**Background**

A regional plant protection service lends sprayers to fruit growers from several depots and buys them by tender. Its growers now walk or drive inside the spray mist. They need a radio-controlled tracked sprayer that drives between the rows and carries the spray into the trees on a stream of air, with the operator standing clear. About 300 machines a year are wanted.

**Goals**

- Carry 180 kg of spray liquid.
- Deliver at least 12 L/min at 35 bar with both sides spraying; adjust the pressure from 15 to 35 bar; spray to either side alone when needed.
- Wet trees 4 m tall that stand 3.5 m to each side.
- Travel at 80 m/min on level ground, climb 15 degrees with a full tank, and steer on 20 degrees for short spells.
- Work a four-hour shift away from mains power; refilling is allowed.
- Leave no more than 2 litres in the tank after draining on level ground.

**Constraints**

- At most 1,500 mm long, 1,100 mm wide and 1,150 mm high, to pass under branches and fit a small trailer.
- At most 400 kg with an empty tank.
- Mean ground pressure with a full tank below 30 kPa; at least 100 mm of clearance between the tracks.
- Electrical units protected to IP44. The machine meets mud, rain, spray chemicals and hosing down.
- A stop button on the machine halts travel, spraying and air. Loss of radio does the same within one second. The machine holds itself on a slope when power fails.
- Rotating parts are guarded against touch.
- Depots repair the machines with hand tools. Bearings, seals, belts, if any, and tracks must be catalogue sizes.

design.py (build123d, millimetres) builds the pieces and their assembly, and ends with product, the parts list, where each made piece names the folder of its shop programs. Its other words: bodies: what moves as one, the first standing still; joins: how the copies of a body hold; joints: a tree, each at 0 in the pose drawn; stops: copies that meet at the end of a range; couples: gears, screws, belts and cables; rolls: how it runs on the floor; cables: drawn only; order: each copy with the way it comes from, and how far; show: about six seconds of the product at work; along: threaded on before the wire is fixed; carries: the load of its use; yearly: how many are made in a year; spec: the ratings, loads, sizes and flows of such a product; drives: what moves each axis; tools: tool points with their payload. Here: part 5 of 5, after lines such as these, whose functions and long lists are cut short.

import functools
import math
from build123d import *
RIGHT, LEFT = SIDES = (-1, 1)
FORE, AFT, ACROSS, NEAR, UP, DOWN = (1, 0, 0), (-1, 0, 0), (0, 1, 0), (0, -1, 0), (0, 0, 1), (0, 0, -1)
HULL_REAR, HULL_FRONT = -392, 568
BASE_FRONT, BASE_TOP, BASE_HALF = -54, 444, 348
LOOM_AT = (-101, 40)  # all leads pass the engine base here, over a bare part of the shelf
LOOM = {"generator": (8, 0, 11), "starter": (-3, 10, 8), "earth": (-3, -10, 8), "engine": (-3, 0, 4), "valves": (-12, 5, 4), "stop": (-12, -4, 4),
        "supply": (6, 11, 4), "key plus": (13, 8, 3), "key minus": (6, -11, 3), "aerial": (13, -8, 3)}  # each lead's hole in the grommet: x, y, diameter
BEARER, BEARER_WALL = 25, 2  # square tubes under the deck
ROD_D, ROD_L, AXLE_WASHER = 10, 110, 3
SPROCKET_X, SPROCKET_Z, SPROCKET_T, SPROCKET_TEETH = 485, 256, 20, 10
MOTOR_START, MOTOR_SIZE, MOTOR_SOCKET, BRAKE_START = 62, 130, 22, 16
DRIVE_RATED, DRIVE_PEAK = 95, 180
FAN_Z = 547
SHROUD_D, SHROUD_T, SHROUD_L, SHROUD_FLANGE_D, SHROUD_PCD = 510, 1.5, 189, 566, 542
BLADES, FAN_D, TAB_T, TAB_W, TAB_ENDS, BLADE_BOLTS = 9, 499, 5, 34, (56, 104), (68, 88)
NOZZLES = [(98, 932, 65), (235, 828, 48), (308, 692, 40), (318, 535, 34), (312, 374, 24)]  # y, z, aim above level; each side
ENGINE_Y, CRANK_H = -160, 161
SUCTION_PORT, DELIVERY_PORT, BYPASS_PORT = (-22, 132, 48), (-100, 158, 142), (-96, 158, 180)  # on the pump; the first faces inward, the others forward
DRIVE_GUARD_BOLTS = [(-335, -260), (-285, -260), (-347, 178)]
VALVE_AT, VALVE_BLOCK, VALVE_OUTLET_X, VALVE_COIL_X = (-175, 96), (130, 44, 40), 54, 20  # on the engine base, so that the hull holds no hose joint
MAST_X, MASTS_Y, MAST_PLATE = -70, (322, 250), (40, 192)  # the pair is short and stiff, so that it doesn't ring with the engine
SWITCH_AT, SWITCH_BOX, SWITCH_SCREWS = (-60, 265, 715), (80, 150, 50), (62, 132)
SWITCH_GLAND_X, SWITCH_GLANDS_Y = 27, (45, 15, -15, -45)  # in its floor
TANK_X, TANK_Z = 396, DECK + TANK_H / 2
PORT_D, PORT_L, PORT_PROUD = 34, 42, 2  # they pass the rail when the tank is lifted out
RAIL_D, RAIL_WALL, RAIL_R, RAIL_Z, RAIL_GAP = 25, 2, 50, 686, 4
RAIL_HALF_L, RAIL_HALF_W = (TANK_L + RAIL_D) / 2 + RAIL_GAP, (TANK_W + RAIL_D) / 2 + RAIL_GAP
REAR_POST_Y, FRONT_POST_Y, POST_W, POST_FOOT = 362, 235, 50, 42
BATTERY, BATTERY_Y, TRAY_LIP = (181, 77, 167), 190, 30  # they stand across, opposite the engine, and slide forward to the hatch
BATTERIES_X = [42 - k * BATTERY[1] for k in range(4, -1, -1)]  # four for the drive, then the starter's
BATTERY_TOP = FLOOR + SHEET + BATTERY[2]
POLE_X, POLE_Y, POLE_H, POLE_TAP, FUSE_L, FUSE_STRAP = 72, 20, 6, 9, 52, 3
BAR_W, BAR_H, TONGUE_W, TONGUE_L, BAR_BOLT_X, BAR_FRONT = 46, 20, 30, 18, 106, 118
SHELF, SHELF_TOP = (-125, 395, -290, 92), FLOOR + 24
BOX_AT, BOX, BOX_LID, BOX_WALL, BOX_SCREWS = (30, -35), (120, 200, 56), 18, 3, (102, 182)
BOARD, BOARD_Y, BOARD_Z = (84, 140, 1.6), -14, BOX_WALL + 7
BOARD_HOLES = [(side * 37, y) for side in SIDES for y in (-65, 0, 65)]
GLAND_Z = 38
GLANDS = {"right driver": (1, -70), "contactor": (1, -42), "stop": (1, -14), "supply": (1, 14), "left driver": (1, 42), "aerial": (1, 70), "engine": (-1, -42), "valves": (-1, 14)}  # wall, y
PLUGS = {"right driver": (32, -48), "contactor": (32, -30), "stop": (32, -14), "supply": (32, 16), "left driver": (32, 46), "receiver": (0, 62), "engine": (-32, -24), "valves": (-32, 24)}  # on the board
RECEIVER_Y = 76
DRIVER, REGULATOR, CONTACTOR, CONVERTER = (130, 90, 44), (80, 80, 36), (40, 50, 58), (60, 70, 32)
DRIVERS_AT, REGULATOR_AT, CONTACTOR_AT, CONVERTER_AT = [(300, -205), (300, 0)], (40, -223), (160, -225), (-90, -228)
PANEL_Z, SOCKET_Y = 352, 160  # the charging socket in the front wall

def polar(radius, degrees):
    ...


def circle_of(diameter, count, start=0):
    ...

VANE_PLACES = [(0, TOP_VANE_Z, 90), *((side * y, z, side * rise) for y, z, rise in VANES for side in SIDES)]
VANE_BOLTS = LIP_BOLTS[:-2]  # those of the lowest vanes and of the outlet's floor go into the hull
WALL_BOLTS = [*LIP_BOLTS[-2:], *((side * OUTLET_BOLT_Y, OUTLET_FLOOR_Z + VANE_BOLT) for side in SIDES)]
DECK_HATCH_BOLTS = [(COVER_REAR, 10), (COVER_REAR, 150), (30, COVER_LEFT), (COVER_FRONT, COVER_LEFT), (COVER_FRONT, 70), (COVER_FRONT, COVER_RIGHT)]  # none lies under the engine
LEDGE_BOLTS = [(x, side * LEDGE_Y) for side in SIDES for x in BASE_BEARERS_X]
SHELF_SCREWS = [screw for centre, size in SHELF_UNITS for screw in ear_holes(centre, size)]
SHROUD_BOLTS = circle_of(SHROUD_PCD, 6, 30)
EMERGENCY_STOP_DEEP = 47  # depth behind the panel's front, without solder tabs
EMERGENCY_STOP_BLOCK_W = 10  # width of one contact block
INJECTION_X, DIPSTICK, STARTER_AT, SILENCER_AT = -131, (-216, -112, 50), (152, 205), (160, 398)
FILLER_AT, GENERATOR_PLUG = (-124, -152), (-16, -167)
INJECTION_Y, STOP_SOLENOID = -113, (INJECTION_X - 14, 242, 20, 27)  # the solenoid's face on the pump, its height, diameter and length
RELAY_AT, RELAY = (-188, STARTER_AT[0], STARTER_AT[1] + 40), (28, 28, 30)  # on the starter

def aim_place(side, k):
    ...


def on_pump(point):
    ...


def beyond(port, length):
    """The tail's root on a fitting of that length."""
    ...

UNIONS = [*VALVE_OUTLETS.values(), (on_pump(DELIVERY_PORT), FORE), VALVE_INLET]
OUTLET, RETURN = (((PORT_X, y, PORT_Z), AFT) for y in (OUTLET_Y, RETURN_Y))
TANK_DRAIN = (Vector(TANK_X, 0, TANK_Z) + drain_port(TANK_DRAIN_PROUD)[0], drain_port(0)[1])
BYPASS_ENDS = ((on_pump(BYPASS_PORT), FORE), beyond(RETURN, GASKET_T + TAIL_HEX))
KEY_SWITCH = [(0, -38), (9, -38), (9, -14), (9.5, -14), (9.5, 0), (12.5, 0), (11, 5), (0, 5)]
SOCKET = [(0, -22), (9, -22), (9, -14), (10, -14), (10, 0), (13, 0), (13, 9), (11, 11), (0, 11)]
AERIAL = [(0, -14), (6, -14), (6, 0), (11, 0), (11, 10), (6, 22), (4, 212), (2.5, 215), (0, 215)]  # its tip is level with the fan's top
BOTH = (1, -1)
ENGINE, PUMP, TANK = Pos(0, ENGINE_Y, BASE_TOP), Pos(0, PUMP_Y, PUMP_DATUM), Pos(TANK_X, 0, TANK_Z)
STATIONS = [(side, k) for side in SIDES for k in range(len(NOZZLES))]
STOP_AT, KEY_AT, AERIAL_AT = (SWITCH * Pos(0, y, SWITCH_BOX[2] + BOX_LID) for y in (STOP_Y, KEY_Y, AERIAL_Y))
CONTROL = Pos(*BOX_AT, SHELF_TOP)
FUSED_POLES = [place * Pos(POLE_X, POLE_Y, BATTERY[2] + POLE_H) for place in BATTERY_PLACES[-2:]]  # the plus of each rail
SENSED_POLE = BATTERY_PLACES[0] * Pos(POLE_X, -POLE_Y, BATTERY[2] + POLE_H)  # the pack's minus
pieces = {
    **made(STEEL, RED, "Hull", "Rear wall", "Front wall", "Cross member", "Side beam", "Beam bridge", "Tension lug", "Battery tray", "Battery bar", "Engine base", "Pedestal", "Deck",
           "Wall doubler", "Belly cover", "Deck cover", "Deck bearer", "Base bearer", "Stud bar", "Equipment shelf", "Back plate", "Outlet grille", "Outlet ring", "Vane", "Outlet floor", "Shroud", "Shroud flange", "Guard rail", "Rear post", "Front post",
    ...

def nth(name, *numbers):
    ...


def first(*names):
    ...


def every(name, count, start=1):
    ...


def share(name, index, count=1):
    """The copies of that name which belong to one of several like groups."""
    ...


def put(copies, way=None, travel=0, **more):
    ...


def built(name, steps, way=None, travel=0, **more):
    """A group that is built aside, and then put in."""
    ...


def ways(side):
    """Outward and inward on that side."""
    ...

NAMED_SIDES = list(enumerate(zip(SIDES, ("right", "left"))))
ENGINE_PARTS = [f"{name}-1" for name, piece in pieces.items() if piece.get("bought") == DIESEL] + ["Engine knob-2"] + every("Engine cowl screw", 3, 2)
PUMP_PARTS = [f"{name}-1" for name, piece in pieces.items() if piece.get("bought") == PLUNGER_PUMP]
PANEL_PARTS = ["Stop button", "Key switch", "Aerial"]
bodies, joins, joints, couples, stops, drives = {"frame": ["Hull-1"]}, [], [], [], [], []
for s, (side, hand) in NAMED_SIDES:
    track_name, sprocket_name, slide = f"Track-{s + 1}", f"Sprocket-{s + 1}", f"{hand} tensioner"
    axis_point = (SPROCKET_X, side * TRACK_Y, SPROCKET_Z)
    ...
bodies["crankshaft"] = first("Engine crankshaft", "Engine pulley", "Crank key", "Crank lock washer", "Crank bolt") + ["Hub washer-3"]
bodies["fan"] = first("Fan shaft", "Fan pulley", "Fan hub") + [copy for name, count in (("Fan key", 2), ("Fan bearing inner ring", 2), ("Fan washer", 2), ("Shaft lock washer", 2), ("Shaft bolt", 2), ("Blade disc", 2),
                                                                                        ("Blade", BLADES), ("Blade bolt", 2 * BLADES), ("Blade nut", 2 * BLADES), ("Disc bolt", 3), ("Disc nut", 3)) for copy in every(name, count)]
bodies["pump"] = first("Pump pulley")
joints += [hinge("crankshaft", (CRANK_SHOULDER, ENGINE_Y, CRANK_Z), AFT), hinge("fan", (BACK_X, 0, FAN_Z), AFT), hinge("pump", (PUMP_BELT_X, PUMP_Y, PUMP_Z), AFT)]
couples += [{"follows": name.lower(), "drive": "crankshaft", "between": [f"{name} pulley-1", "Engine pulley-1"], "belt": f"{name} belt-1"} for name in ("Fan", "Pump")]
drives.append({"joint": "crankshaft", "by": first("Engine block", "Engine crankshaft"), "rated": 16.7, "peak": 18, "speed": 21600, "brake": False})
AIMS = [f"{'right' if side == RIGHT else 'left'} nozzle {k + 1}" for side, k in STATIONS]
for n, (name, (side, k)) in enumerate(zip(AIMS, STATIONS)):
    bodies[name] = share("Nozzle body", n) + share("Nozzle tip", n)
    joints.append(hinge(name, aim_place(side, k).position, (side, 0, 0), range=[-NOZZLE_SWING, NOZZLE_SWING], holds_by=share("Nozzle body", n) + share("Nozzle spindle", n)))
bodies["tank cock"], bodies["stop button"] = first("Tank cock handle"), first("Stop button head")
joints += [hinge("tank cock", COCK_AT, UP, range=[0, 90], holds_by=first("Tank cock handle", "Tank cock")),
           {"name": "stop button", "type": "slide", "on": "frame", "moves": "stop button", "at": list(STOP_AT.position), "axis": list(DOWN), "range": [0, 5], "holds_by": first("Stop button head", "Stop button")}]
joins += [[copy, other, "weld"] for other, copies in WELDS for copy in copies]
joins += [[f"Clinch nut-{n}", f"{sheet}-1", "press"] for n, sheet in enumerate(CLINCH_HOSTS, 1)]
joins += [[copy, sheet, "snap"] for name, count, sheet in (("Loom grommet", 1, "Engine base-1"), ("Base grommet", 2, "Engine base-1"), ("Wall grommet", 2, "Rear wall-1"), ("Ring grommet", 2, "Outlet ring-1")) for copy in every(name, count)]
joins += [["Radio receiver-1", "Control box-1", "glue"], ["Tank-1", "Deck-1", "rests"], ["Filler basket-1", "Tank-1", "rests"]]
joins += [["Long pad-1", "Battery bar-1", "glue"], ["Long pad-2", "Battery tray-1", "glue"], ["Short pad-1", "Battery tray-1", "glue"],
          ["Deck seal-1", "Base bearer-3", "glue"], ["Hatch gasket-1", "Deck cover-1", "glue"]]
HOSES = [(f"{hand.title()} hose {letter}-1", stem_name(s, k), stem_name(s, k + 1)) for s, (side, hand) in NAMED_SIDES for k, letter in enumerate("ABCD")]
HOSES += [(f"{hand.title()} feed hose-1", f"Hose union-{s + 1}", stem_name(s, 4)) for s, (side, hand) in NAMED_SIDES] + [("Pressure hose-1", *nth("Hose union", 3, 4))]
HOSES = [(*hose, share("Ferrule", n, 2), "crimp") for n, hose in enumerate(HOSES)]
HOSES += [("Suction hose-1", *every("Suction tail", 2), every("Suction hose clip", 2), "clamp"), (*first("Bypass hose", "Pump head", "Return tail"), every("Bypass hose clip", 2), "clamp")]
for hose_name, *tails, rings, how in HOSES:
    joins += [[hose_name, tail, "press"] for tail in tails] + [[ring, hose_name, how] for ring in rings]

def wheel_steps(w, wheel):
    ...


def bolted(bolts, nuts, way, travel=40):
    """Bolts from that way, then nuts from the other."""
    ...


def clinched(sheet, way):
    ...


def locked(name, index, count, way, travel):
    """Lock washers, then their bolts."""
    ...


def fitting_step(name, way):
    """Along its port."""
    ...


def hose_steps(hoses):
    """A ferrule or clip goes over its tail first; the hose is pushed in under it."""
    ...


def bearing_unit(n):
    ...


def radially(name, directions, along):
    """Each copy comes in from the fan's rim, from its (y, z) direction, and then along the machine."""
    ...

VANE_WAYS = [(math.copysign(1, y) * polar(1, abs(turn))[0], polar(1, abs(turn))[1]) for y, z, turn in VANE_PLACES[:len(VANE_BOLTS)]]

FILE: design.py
order = [*clinched("Hull", UP), put(every("Wall doubler", 2), UP, 240),
         *built("rear wall", clinched("Rear wall", FORE), AFT, 20), *built("front wall", clinched("Front wall", AFT), FORE, 20),
         *built("tray", clinched("Battery tray", DOWN), UP, 260), *built("shelf", clinched("Equipment shelf", DOWN), UP, 260), put(every("Hull ledge", 2), UP, 20), put(every("Cross member", 2), DOWN, 60)]
for s, (side, hand) in NAMED_SIDES:
    out, back = ways(side)
    order += built(f"{hand} beam", [put(share("Side beam", s)), put(share("Tension lug", 2 * s), out, 40), put(share("Tension lug", 2 * s + 1), back, 40)], out, 160)
    order.append(put(share("Beam bridge", s), out, 180))
for s, (side, hand) in NAMED_SIDES:
    out, back = ways(side)
    for w in range(s, 6, 2):
        order += built(f"roller {w + 1}", wheel_steps(w, share("Roller", w)), DOWN, 120)
        order += [*built(f"axle {w + 1}", [put(share("Axle", w)), put(share("Axle nut", 2 * w), out, 25)], out, 160), put(share("Axle nut", 2 * w + 1), back, 25)]  # the outer nut is locked on first, as a head
    steps = wheel_steps(6 + s, share("Idler", s)) + [put(share("Idler axle", s), out, 180)]
    for k, way, head in ((2 * s, out, "Tension nut"), (2 * s + 1, back, "Tension eye")):
        screw_steps = [put(share(head, s)), put(share("Tension rod", k), FORE, 20), *([put(share("Rod nut", s), FORE, ROD_L + 5)] if way == out else []), put(share("Adjusting nut", k), FORE, 60)]
        steps += [put(share("Axle washer", k), way, 45), *built(f"tension screw {k + 1}", screw_steps, way, 45)]
    order += built(f"{hand} idler", steps + [put(share("Idler nut", s), back, 25)], AFT, 200) + [put(share("Adjusting nut", 2 + s, 2), FORE, 45)]

    bearing = [share("Drive bearing outer ring", 2 * s + k) + share("Drive bearing inner ring", 2 * s + k) for k in (0, 1)]
    spindle_steps = [put(share("Drive shaft", s)), put(bearing[0], back, 80), put(bearing[1], out, 70), put(share("Hub spacer", s), out, 60), put(share("Drive key", s, 2), FORE, 30)]
    axle_steps = [put(share("Axle housing", s)), put(share("Drive circlip", 2 * s), back, 20), *built(f"{hand} spindle", spindle_steps, out, 150), put(share("Drive circlip", 2 * s + 1), out, 60),
                  put(share("Drive seal", s), out, 50)]
    order += [put([copy for name in ("Reducer case", "Reducer output", "Motor stator", "Motor rotor", "Motor brake") for copy in share(name, s)], path=[[0, -side * 5, 0], [0, 0, 260]]),
              *built(f"{hand} axle", axle_steps, out, 250), *locked("Housing", s, 4, out, 45), put(share("Sprocket hub", s), out, 60),
              put(share("Sprocket", s), path=[[0, side * 8, 0], [220, 0, 0]]), *locked("Sprocket", s, 4, out, 45), put(share("Hub washer", s), out, 30), *locked("Hub", s, 1, out, 40),
              put(share("Track", s), in_place="wound")]

box_steps = [put("Control box-1"), *(put(nth("Cable gland", *(n + 1 for n, (w, y) in enumerate(GLANDS.values()) if w == wall)), (wall, 0, 0), 20) for wall in BOTH),
             put(first("Control board", "Radio receiver"), UP, 70), put(every("Board screw", len(BOARD_HOLES)), UP, 60)]
order += [*built("control box", box_steps, UP, 260), put(every("Motor driver", 2) + first("Charge regulator", "Contactor", "Converter"), UP, 260), put(every("Shelf screw", len(SHELF_SCREWS)), UP, 100),
          put("Control box lid-1", UP, 200), put(every("Box screw", 4), UP, 40), put("Charging socket-1", FORE, 60), put("Charging socket nut-1", AFT, 50),
          put("Long pad-2", path=[[0, -30, 0], [0, 0, 260]]), put("Short pad-1", UP, 260), *(put(battery_name, UP, 260) for battery_name in every("Battery", len(BATTERIES_X))),
          put(first("Main fuse", "Control fuse", "Battery sensor"), UP, 60), put(every("Terminal bolt", 3), UP, 30),
          *built("battery bar", [put("Battery bar-1"), put("Long pad-1", DOWN, 20)], path=[[TONGUE_L, 0, 0], [0, 0, 100]]), put("Bar bolt-1", UP, 40),
          put(every("Wall grommet", 2), AFT, 15), put("Belly cover-1", DOWN, 20), put(every("Belly bolt", 4), DOWN, 20)]

base_steps = [*clinched("Engine base", DOWN), put("Pedestal-1", UP, 20), put(every("Base bearer", 3) + every("Pump bolt", 4), DOWN, 40),
              *built("switch posts", [*clinched("Switch plate", DOWN), put(every("Switch post", 2), DOWN, 20)], UP, 20), put(every("Base grommet", 2) + ["Loom grommet-1"], UP, 15),
              *(step for k in (0, 1) for step in built(f"engine studs {k + 1}", [put(share("Stud bar", k)), put(share("Engine bolt", k, 2), DOWN, 55)], DOWN, 55))]
engine_steps = [put(ENGINE_PARTS), put("Crank key-1", ACROSS, 20), put("Engine pulley-1", AFT, 70), put("Hub washer-3", AFT, 10), *locked("Crank", 0, 1, AFT, 40)]
pump_steps = [put(PUMP_PARTS), put("Suction strainer-1", NEAR, 20), put(first("Tank cock", "Tank cock handle"), NEAR, 20), put("Suction tail-2", NEAR, 20)]
lid_steps = [put("Switch box lid-1"), put(first(*PANEL_PARTS, "Stop button head"), UP, 60), put(first(*(f"{name} nut" for name in PANEL_PARTS)), DOWN, 50), put("Stop button contacts-1", DOWN, 30)]
order += [*built("engine base", base_steps, UP, 100), *bolted(every("Flange bolt", 4), every("Flange nut", 4), DOWN, 35), *locked("Ledge", 0, len(LEDGE_BOLTS) - 1, UP, 55),
          *(put(f"Ledge {name}-{len(LEDGE_BOLTS)}", path=[[0, 0, 55], [100, 0, 0]]) for name in ("lock washer", "bolt")),  # from the front, between the switch posts
          *built("engine", engine_steps, UP, 300), *(put(nth("Engine nut", s + 1, s + 3), path=[[0, 0, 20], [0, side * 120, 0], [0, 0, 500]]) for s, (side, hand) in NAMED_SIDES),
          put("Spray valve block-1", path=[[0, 0, 40], [0, 70, 0], [0, 0, 500]]), put(every("Valve bolt", 2), UP, 20),
          *built("pump", pump_steps, path=[[0, 0, 30], [0, 350, 0]]), put(every("Pump washer", 4), UP, 30), put(every("Pump nut", 4), UP, 25),
          *built("switch box", [put("Switch box-1"), put(every("Cable gland", len(SWITCH_GLANDS_Y), len(GLANDS) + 1), DOWN, 20)], UP, 60), put(every("Switch box bolt", 2), UP, 70),
          *built("switch box lid", lid_steps, UP, 60), put(every("Box screw", 4, 5), UP, 40)]

casing_steps = [put("Outlet ring-1"), put(every("Vane", len(VANE_PLACES)) + ["Outlet floor-1"], FORE, 20),
                *built("shroud", [put("Shroud-1"), put("Shroud flange-1", FORE, 20), put("Shroud flange-2", AFT, 20)], AFT, 20),
                put("Bearing spider-1", FORE, 110), *radially("Shroud bolt", SHROUD_BOLTS, -25), put(nth("Shroud nut", 1, 2, 3, 4, 6), FORE, 120), put("Shroud nut-5", path=[[30, 0, 0], [0, 0, 40], [100, 0, 0]]),
                put(bearing_unit(2), AFT, 220), *bolted(every("Bearing bolt", 4, 5), every("Bearing nut", 4, 5), FORE), put(every("Ring grommet", 2), AFT, 15)]
impeller_steps = [put("Fan hub-1"), put("Blade disc-1", FORE, 30), put(every("Blade", BLADES), AFT, 40), put("Blade disc-2", AFT, 40),
                  *bolted(every("Disc bolt", 3), every("Disc nut", 3), AFT), *bolted(every("Blade bolt", 2 * BLADES), every("Blade nut", 2 * BLADES), AFT)]
order += [*built("back plate", [put("Back plate-1"), put("Outlet grille-1", AFT, 20)], AFT, 20), *bolted(every("Pedestal bolt", 4), every("Pedestal nut", 4), AFT),
          put(bearing_unit(1), path=[[32, 0, 0], [0, 0, 500]]), *bolted(every("Bearing bolt", 4), every("Bearing nut", 4), AFT),
          *built("fan casing", casing_steps, AFT, 100), *radially("Vane bolt", VANE_WAYS, -25), put(every("Vane bolt", len(WALL_BOLTS), len(VANE_BOLTS) + 1), AFT, 130), put(every("Vane nut", len(VANE_BOLTS)), FORE, 25),
          put("Fan shaft-1", AFT, 400), put("Fan key-1", path=[[0, 20, 0], [-200, 0, 0]]), put("Fan key-2", path=[[0, 20, 0], [0, 0, 500]]),
          put("Fan pulley-1", path=[[44, 0, 0], [0, 0, 500]]), *built("impeller", impeller_steps, AFT, 160),
          put("Fan washer-1", AFT, 10), *locked("Shaft", 0, 1, AFT, 30), put("Fan washer-2", FORE, 10), *locked("Shaft", 1, 1, FORE, 26),
          put("Intake grille-1", AFT, 20), put(every("Grille bolt", 6), AFT, 30), *radially("Grille nut", circle_of(SHROUD_PCD, 6), 20), put("Fan belt-1", in_place="wound"), put("Pump belt-1", in_place="wound"),
          *built("belt guard", [put("Belt guard back-1"), put("Belt guard band-1", FORE, 20), put("Belt guard front-1", FORE, 20)], UP, 300), put(every("Guard bolt", 2), UP, 30),
          *built("drive guard", [put("Drive guard band-1"), put("Drive guard back-1", AFT, 20), put("Drive guard front-1", FORE, 20)], UP, 300), put(every("Drive guard bolt", len(DRIVE_GUARD_BOLTS)), UP, 30),
          put(every("Nozzle elbow", 2) + every("Nozzle fork", 8), AFT, 40), *radially("Nozzle nut", [(side * NOZZLES[k][0], NOZZLES[k][1] - FAN_Z) if k == 0 else polar(1, 90 - side * (90 - NOZZLES[k][2])) for side, k in STATIONS], 25),
          *(put(share("Nozzle spindle", n) + share("Nozzle body", n) + share("Nozzle tip", n), FORE, 12) for n in range(len(STATIONS)))]

guard_steps = [put("Guard rail-1"), put("Guard rail-2", ACROSS, 20), put(every("Rear post", 2) + every("Front post", 2), DOWN, 20)]
tank_steps = [put("Tank-1"), *(put(share("Tank handle", s), ways(side)[0], 40) for s, (side, hand) in NAMED_SIDES), put(every("Tank socket", 2), AFT, PORT_L + 10), put("Tank socket-3", TANK_DRAIN[1], 20), put("Lid ring-1", UP, 20)]
order += [*(fitting_step(f"Hose union-{n}", way) for n, (point, way) in enumerate(UNIONS, 1)), *hose_steps(HOSES[:-2]),
          put("Deck seal-1", FORE, 30), *built("deck", [*clinched("Deck", DOWN), put(every("Deck bearer", 2), DOWN, 20)], path=[[5, 0, 0], [0, 0, BEARER + 2], [640, 0, 0]]),
          *built("guard", guard_steps, FORE, 600), put(every("Post bolt", 4), FORE, 30), *bolted(every("Flange bolt", 2, 5), every("Flange nut", 2, 5), DOWN, 35),
          *built("deck cover", [put("Deck cover-1"), put("Hatch gasket-1", DOWN, 20)], path=[[0, 0, 30], [-3, 0, 0], [0, -720, 0]]), put(every("Cover bolt", len(DECK_HATCH_BOLTS)), UP, 25),
          *built("tank", tank_steps, UP, 320), put(every("Outlet gasket", 2), AFT, 15), put(first("Suction tail", "Return tail"), path=[[-60, 0, 0], [0, 0, 600]]),
          put("Outlet gasket-3", TANK_DRAIN[1], 15), put("Drain plug-1", TANK_DRAIN[1], 30), put("Filler basket-1", UP, 180), put("Tank lid-1", UP, 30), *hose_steps(HOSES[-2:])]


# ---------------------------------------------------------------- wiring
# 48 V rail: four 12 V 20 Ah batteries in series, 140 A for seconds. It floats: nothing joins it to the hull, the 12 V rail or the board.
#   Battery plus -> main fuse (125 A) on the pole -> contactor -> both motor drivers (70 A peak each, 16 mm2); both drivers -> battery sensor on the minus pole.
#   Flywheel generator (30 A, 3 x 4 mm2) or charging socket (3 A) -> charge regulator -> rail. The sensor's lead lets it hold the batteries' share to 6 A (0.3 C), and less when they are warm.
#   Each driver -> its motor: one cable for the phases (36 A, 3 x 6 mm2), one for the Hall sensors and the 48 V spring brake.
# 12 V rail: the fifth battery; the regulator's fused output -> isolated converter (13.8 V, 6 A) charges it through the control fuse on its pole. Its minus is the engine's and the hull's.
#   It feeds the starter (150 A) and, through that fuse and the key switch, the control board (3.4 A).
#   Board -> stop button -> board: the loop feeds all five outputs. So button or key drops the contactor (drives off, brakes on), shuts the spray valves, and stops engine, fan and pump.
#   The board does the same when the radio is lost, and stops the engine when the pump has had no pressure for 20 s (tank empty, cock shut).
#   Board -> contactor coil (0.6 A); -> valve block (two coils of 0.8 A, pressure sensor); -> each driver's opto-couplers (speed, direction, Hall pulses; the right one gives the low-battery alarm);
#   -> start relay (coil 0.3 A; its contact takes the starter solenoid's 25 A from the starter's cable) and on to the stop solenoid on the injection pump (0.8 A, energised to run).
# 5 V rail: the board's regulator, 0.1 A, for the microcontroller, the radio receiver and the pressure sensor. Aerial -> receiver.

def cable(d, colour, *points):
    points = [Vector(p) for p in points]
    steps = [(b - a).normalized() for a, b in zip(points, points[1:])]
    heading = [steps[0], *((a + b).normalized() for a, b in zip(steps, steps[1:])), steps[-1]]
    return {"d": d, "finish": f"{colour} rubber", "through": [["frame", [round(v, 1) for v in p], [round(v, 3) for v in way]] for p, way in zip(points, heading)]}


def pole(k, side):
    """Side 1 is the battery's plus."""
    return BATTERIES_X[k] + side * POLE_Y, BATTERY_Y - POLE_X, BATTERY_TOP + POLE_H + 3


def stud_of(unit_place):
    return (unit_place * Pos(FUSE_L, 0, 10)).position


def contactor_stud(side):
    """Side 1 is the battery's."""
    return CONTACTOR_AT[0], CONTACTOR_AT[1] + side * CONTACTOR[1] / 4, SHELF_TOP + CONTACTOR[2] + 10


def driver_port(s, y, end=-1):
    """On a driver's rear face (-1) or its nose (1)."""
    return DRIVERS_AT[s][0] + end * DRIVER[0] / 2, DRIVERS_AT[s][1] + y, TERMINAL_Z


def regulator_port(y, end):
    return REGULATOR_AT[0] + end * REGULATOR[0] / 2, REGULATOR_AT[1] + y, TERMINAL_Z - 6


def converter_port(y, end):
    return CONVERTER_AT[0] + end * CONVERTER[0] / 2, CONVERTER_AT[1] + y, TERMINAL_Z - 6


def in_box(x, y, z):
    return (CONTROL * Pos(x, y, z)).position


def plug_at(name):
    return in_box(PLUGS[name][0], BOARD_Y + PLUGS[name][1], BOARD_Z + BOARD[2])


def from_box(name, start=None):
    """As single wires from a plug on the board, and sheathed out through its gland."""
    wall, y = GLANDS[name]
    return [start or plug_at(name), *(in_box(wall * (BOX[0] / 2 + x), y, GLAND_Z) for x in (-12, -6, 20, 24))]


def through_base(name):
    x, y, d = LOOM[name]
    return [(LOOM_AT[0] + x, LOOM_AT[1] + y, BASE_TOP + z) for z in (-22, -10, 5, 14)]


def to_switch_box(name, lane, gland_y, end):
    """Up through the base, over the valves' inlet, along the base and up the inner post, each lead in a lane of its own."""
    x, post, gland_x = MAST_X + 4.3 * lane, min(MASTS_Y) - BEARER / 2 - 4, SWITCH_AT[0] + SWITCH_GLAND_X
    run = [(x - 12, 66, 492), (x, 104, 496), (x, 160, 456), (x, post - 45, 456), (x, post - 6, 490), (x, post, 540), (x, post, 596),
           (x + 12, post + 1 + 4 * lane, 635 - 5 * lane), (gland_x - 3, SWITCH_AT[1] + 0.9 * gland_y - 2, 665)]
    return [*through_base(name), *run, *((gland_x, SWITCH_AT[1] + gland_y, SWITCH_AT[2] + z) for z in (-28, -22, 10, 14)), end]


def on_engine(*points):
    return [(ENGINE * Pos(*point)).position for point in points]


def on_relay(x, y, z):
    return (ENGINE * Pos(*RELAY_AT) * Pos(x, y, z)).position


TERMINAL_Z = SHELF_TOP + 22
MAIN_STUD, CONTROL_STUD, SENSOR_STUD = map(stud_of, (*FUSED_POLES, SENSED_POLE))
MOTOR_PLUG_X, MOTOR_PLUG_Z = SPROCKET_X - (MOTOR_SIZE + MOTOR_SOCKET) / 2, SPROCKET_Z + 20
SOLENOID_Y, SOLENOID_Z = ENGINE_Y + STARTER_AT[0] + 23, BASE_TOP + STARTER_AT[1] + 56
KEY_ENDS = [(KEY_AT * Pos(*polar(KEY_SWITCH[1][0], turn), KEY_SWITCH[0][1] + 8)).position for turn in (40, -10, -50)]
MOTOR_LEADS = [(0, 14, -30, (396, -235, 242), (406, -205, 315), (408, -152, 352), -MOTOR_START - 38), (0, 5, 20, (388, -176, 238), (392, -135, 290), (396, -98, 330), -MOTOR_START - 18),
               (1, 14, -30, (394, -26, 242), (402, 4, 315), (408, 54, 356), MOTOR_START + 38), (1, 5, 20, (388, 22, 236), (392, 34, 288), (400, 56, 326), MOTOR_START + 18)]  # driver, size, port, way, motor's plug
cables = [
    *(cable(7, "red", pole(k, 1), pole(k + 1, -1)) for k in range(3)),
    cable(7, "red", MAIN_STUD, (2, 25, 356), (92, -25, 335), (106, -130, 305), (122, -192, 274), contactor_stud(1)),
    cable(7, "red", contactor_stud(-1), (190, -236, 262), (211, -234, 236), driver_port(0, -28)),
    cable(7, "red", contactor_stud(-1), (194, -222, 278), (205, -170, 280), (196, -90, 252), (204, -45, 228), driver_port(1, -28)),
    cable(7, "black", SENSOR_STUD, (-274, 48, 346), (-230, 62, 312), (-150, 72, 288), (110, 76, 288), (176, -30, 292), (184, -130, 258), (202, -186, 230), driver_port(0, 0)),
    cable(7, "black", SENSOR_STUD, (-292, 46, 342), (-262, 66, 292), (-150, 80, 260), (120, 82, 250), (192, 42, 226), driver_port(1, 28)),
    cable(4, "grey", (SENSED_POLE * Pos(30, 10, 10)).position, (-245, 80, 350), (-150, 58, 318), (-96, -10, 286), (-52, -150, 262), (-26, -192, 228), regulator_port(28, -1)),
    *(cable(d, "black", driver_port(s, y, 1), *way, (MOTOR_PLUG_X, plug + (way[-1][1] - plug) / 6, MOTOR_PLUG_Z + 40), (MOTOR_PLUG_X, plug, MOTOR_PLUG_Z)) for s, d, y, *way, plug in MOTOR_LEADS),
    cable(4, "grey", *from_box("right driver"), (160, -118, 230), (200, -166, 222), driver_port(0, 28)),
    cable(4, "grey", *from_box("left driver"), (170, 4, 228), driver_port(1, 0)),
    cable(4, "grey", *from_box("contactor"), (142, -86, 244), (160, -150, 244), (CONTACTOR_AT[0], CONTACTOR_AT[1] + CONTACTOR[1] / 2, SHELF_TOP + GLAND_Z)),
    cable(4, "black", *from_box("stop"), (150, -46, 262), (118, -10, 312), (-50, 12, 330), (-110, 32, 380), *to_switch_box("stop", 2, SWITCH_GLANDS_Y[0], (STOP_AT * Pos(EMERGENCY_STOP_BLOCK_W / 2, 0, 8 - EMERGENCY_STOP_DEEP)).position)),
    cable(4, "black", *from_box("supply"), (150, -16, 262), (118, 20, 306), (-44, 44, 318), (-92, 56, 376), *to_switch_box("supply", 1, SWITCH_GLANDS_Y[1], KEY_ENDS[0])),
    cable(3, "red", CONTROL_STUD, (48, 44, 368), (-24, 40, 380), (-80, 46, 388), *to_switch_box("key plus", 0, SWITCH_GLANDS_Y[2] + 1.6, KEY_ENDS[1])),
    cable(3, "black", pole(4, -1), (22, 84, 360), (6, 34, 374), (-78, 26, 384), *to_switch_box("key minus", -1, SWITCH_GLANDS_Y[2] - 1.6, KEY_ENDS[2])),
    cable(3, "black", *from_box("aerial", in_box(23, RECEIVER_Y, BOX_WALL + 10)), (150, 38, 262), (118, 50, 300), (-30, 22, 312), (-84, 30, 372), *to_switch_box("aerial", -2, SWITCH_GLANDS_Y[3], (AERIAL_AT * Pos(0, 0, AERIAL[0][1])).position)),
    cable(4, "grey", plug_at("receiver"), in_box(0, RECEIVER_Y - 16, 30), in_box(0, RECEIVER_Y, BOX_WALL + 14)),
    cable(4, "grey", *from_box("valves"), (-86, -14, 252), (-112, 26, 330), (-114, 44, 385), *through_base("valves"), (-122, 50, 478), (-140, 60, 480), (-150, VALVE_AT[1] - VALVE_BLOCK[1] / 2, BASE_TOP + 28)),
    cable(4, "grey", *from_box("engine"), (-84, -72, 248), (-102, -30, 310), (-104, 34, 378), *through_base("engine"), (-112, 42, 560), (-150, 44, 655), (-186, 34, 698), on_relay(-6, RELAY[1] / 2, 15)),
    cable(4, "red", (-128, SOLENOID_Y, SOLENOID_Z), (-144, 30, 712), (-172, 24, 712), on_relay(6, RELAY[1] / 2, 22)),
    cable(4, "red", on_relay(0, 0, RELAY[2]), (-180, -8, 738), (-160, -8, 742), (-152, ENGINE_Y + STARTER_AT[0], SOLENOID_Z + 23)),
    cable(3, "black", on_relay(-6, -RELAY[1] / 2, 20), *on_engine((-205, 118, 272), (-226, 74, 270), (-230, 0, 270), (-226, -74, 270), (-195, -84, 268), (-172, -100, 264),
                                                                 (STOP_SOLENOID[0] - 21, INJECTION_Y, STOP_SOLENOID[1] + STOP_SOLENOID[2] / 2))),
    cable(8, "red", pole(4, 1), (92, 104, 360), (102, 68, 352), (74, 34, 336), (14, 30, 326), (-54, 56, 338), (-98, 56, 378), *through_base("starter"), (-100, 54, 560), (-102, 50, 680), (-115, SOLENOID_Y, SOLENOID_Z)),
    cable(8, "black", pole(4, -1), (14, 72, 346), (-14, 46, 340), (-62, 34, 350), (-99, 28, 386), *through_base("earth"), (-102, 20, 484), (-97, -4, 478), (-92, ENGINE_Y + 132, BASE_TOP + 12)),
    cable(11, "black", (GENERATOR_PLUG[0] + 21, ENGINE_Y + GENERATOR_PLUG[1], BASE_TOP + 185), (40, -322, 616), (78, -296, 570), (94, -266, 506), (74, -222, 468), (52, -140, 468), (30, -50, 478), (-16, 2, 504),
          (-62, 28, 516), (-88, 38, 492), *through_base("generator")[::-1], (-91, 26, 372), (-70, -110, 300), (-38, -204, 242), regulator_port(0, -1)),
    cable(7, "red", regulator_port(10, 1), (108, -213, 228), (130, -213, 260), contactor_stud(1)),
    cable(7, "black", regulator_port(30, 1), (125, -178, 217), (188, -182, 218), driver_port(0, 0)),
    cable(6, "black", regulator_port(-28, -1), converter_port(-23, 1)),
    cable(4, "red", converter_port(15, -1), (-142, -204, 226), (-134, -150, 272), (-58, -44, 322), (36, 22, 346), CONTROL_STUD),
    cable(4, "black", converter_port(-15, -1), (-152, -222, 230), (-142, -148, 280), (-66, -36, 332), (26, 56, 348), pole(4, -1)),
    cable(6, "black", (HULL_FRONT + SOCKET[0][1], SOCKET_Y, PANEL_Z), (450, 150, 378), (340, -60, 330), (210, -272, 250), (125, -272, 222), regulator_port(-28, 1)),
]

TURNS = 360 * 4

product = {
    "name": "Tracked orchard sprayer robot",
    "yearly": 300,
    "pieces": pieces,
    "bodies": bodies,
    "joins": joins,
    "joints": joints,
    "stops": stops,
    "couples": couples,
    "drives": drives,
    "rolls": {"along": list(FORE), "wheels": [[f"{hand} rear roller", f"Roller-{s + 1}"] for s, (side, hand) in NAMED_SIDES], "driven_by": "right rear roller"},
    "tools": [{"on": "Tank-1", "at": [TANK_X, 0, TANK_Z], "payload_kg": 180}],
    "carries": [{"on": ["Tank-1"], "newtons": 1800}],
    "cables": cables,
    "order": order,
    "show": [
        {"move": {**{name: 20 for name in AIMS}, "crankshaft": TURNS / 2}, "seconds": 1},
        {"move": {"right sprocket": 720, "left sprocket": 720, "crankshaft": 2 * TURNS}, "seconds": 2.5, "steady": True},
        {"move": {**{name: -15 for name in AIMS}, "crankshaft": 2.5 * TURNS}, "seconds": 1},
        {"move": {"right sprocket": 0, "left sprocket": 0, "crankshaft": 4 * TURNS}, "seconds": 2.5, "steady": True},
    ],
    "spec": {
        "size": [1360, 960, 1000],
        "grams": 300000,
        "volts": 48,
        "ip": 44,  # of the electric units in their own cases; the hull is shut above, and drained
        "loads": [*({"joint": f"{hand} sprocket", "newton_metres": DRIVE_PEAK} for s, (side, hand) in NAMED_SIDES), {"joint": "fan", "newton_metres": 10}, {"on": "Guard rail-1", "newtons": 500, "way": list(AFT), "at": [TANK_X + RAIL_HALF_L, -FRONT_POST_Y, RAIL_Z]},
                  {"in": "Tank-1", "bar": 0.05}],  # the tank is vented
        "flows": [{"of": "water", "bar": 0.05, "in": list(beyond(OUTLET, -30)[0]), "out": list(on_pump((SUCTION_PORT[0] - 40, DELIVERY_PORT[1], SUCTION_PORT[2]))), "open": {"tank cock": 0}, "shut": {"tank cock": 90}, "bore": 10},
                  {"of": "water", "bar": 0.5, "in": list(beyond(BYPASS_ENDS[0], 8)[0]), "out": list(beyond(RETURN, -30)[0]), "bore": 6},  # the regulator's surplus stirs the tank
                  *({"of": "water", "bar": 20, "in": list(on_pump((DELIVERY_PORT[0] + 8, *DELIVERY_PORT[1:]))), "out": list((aim_place(side, 0) * Pos(30, 0, 0)).position), "bore": 3} for side in SIDES)],
    },
}
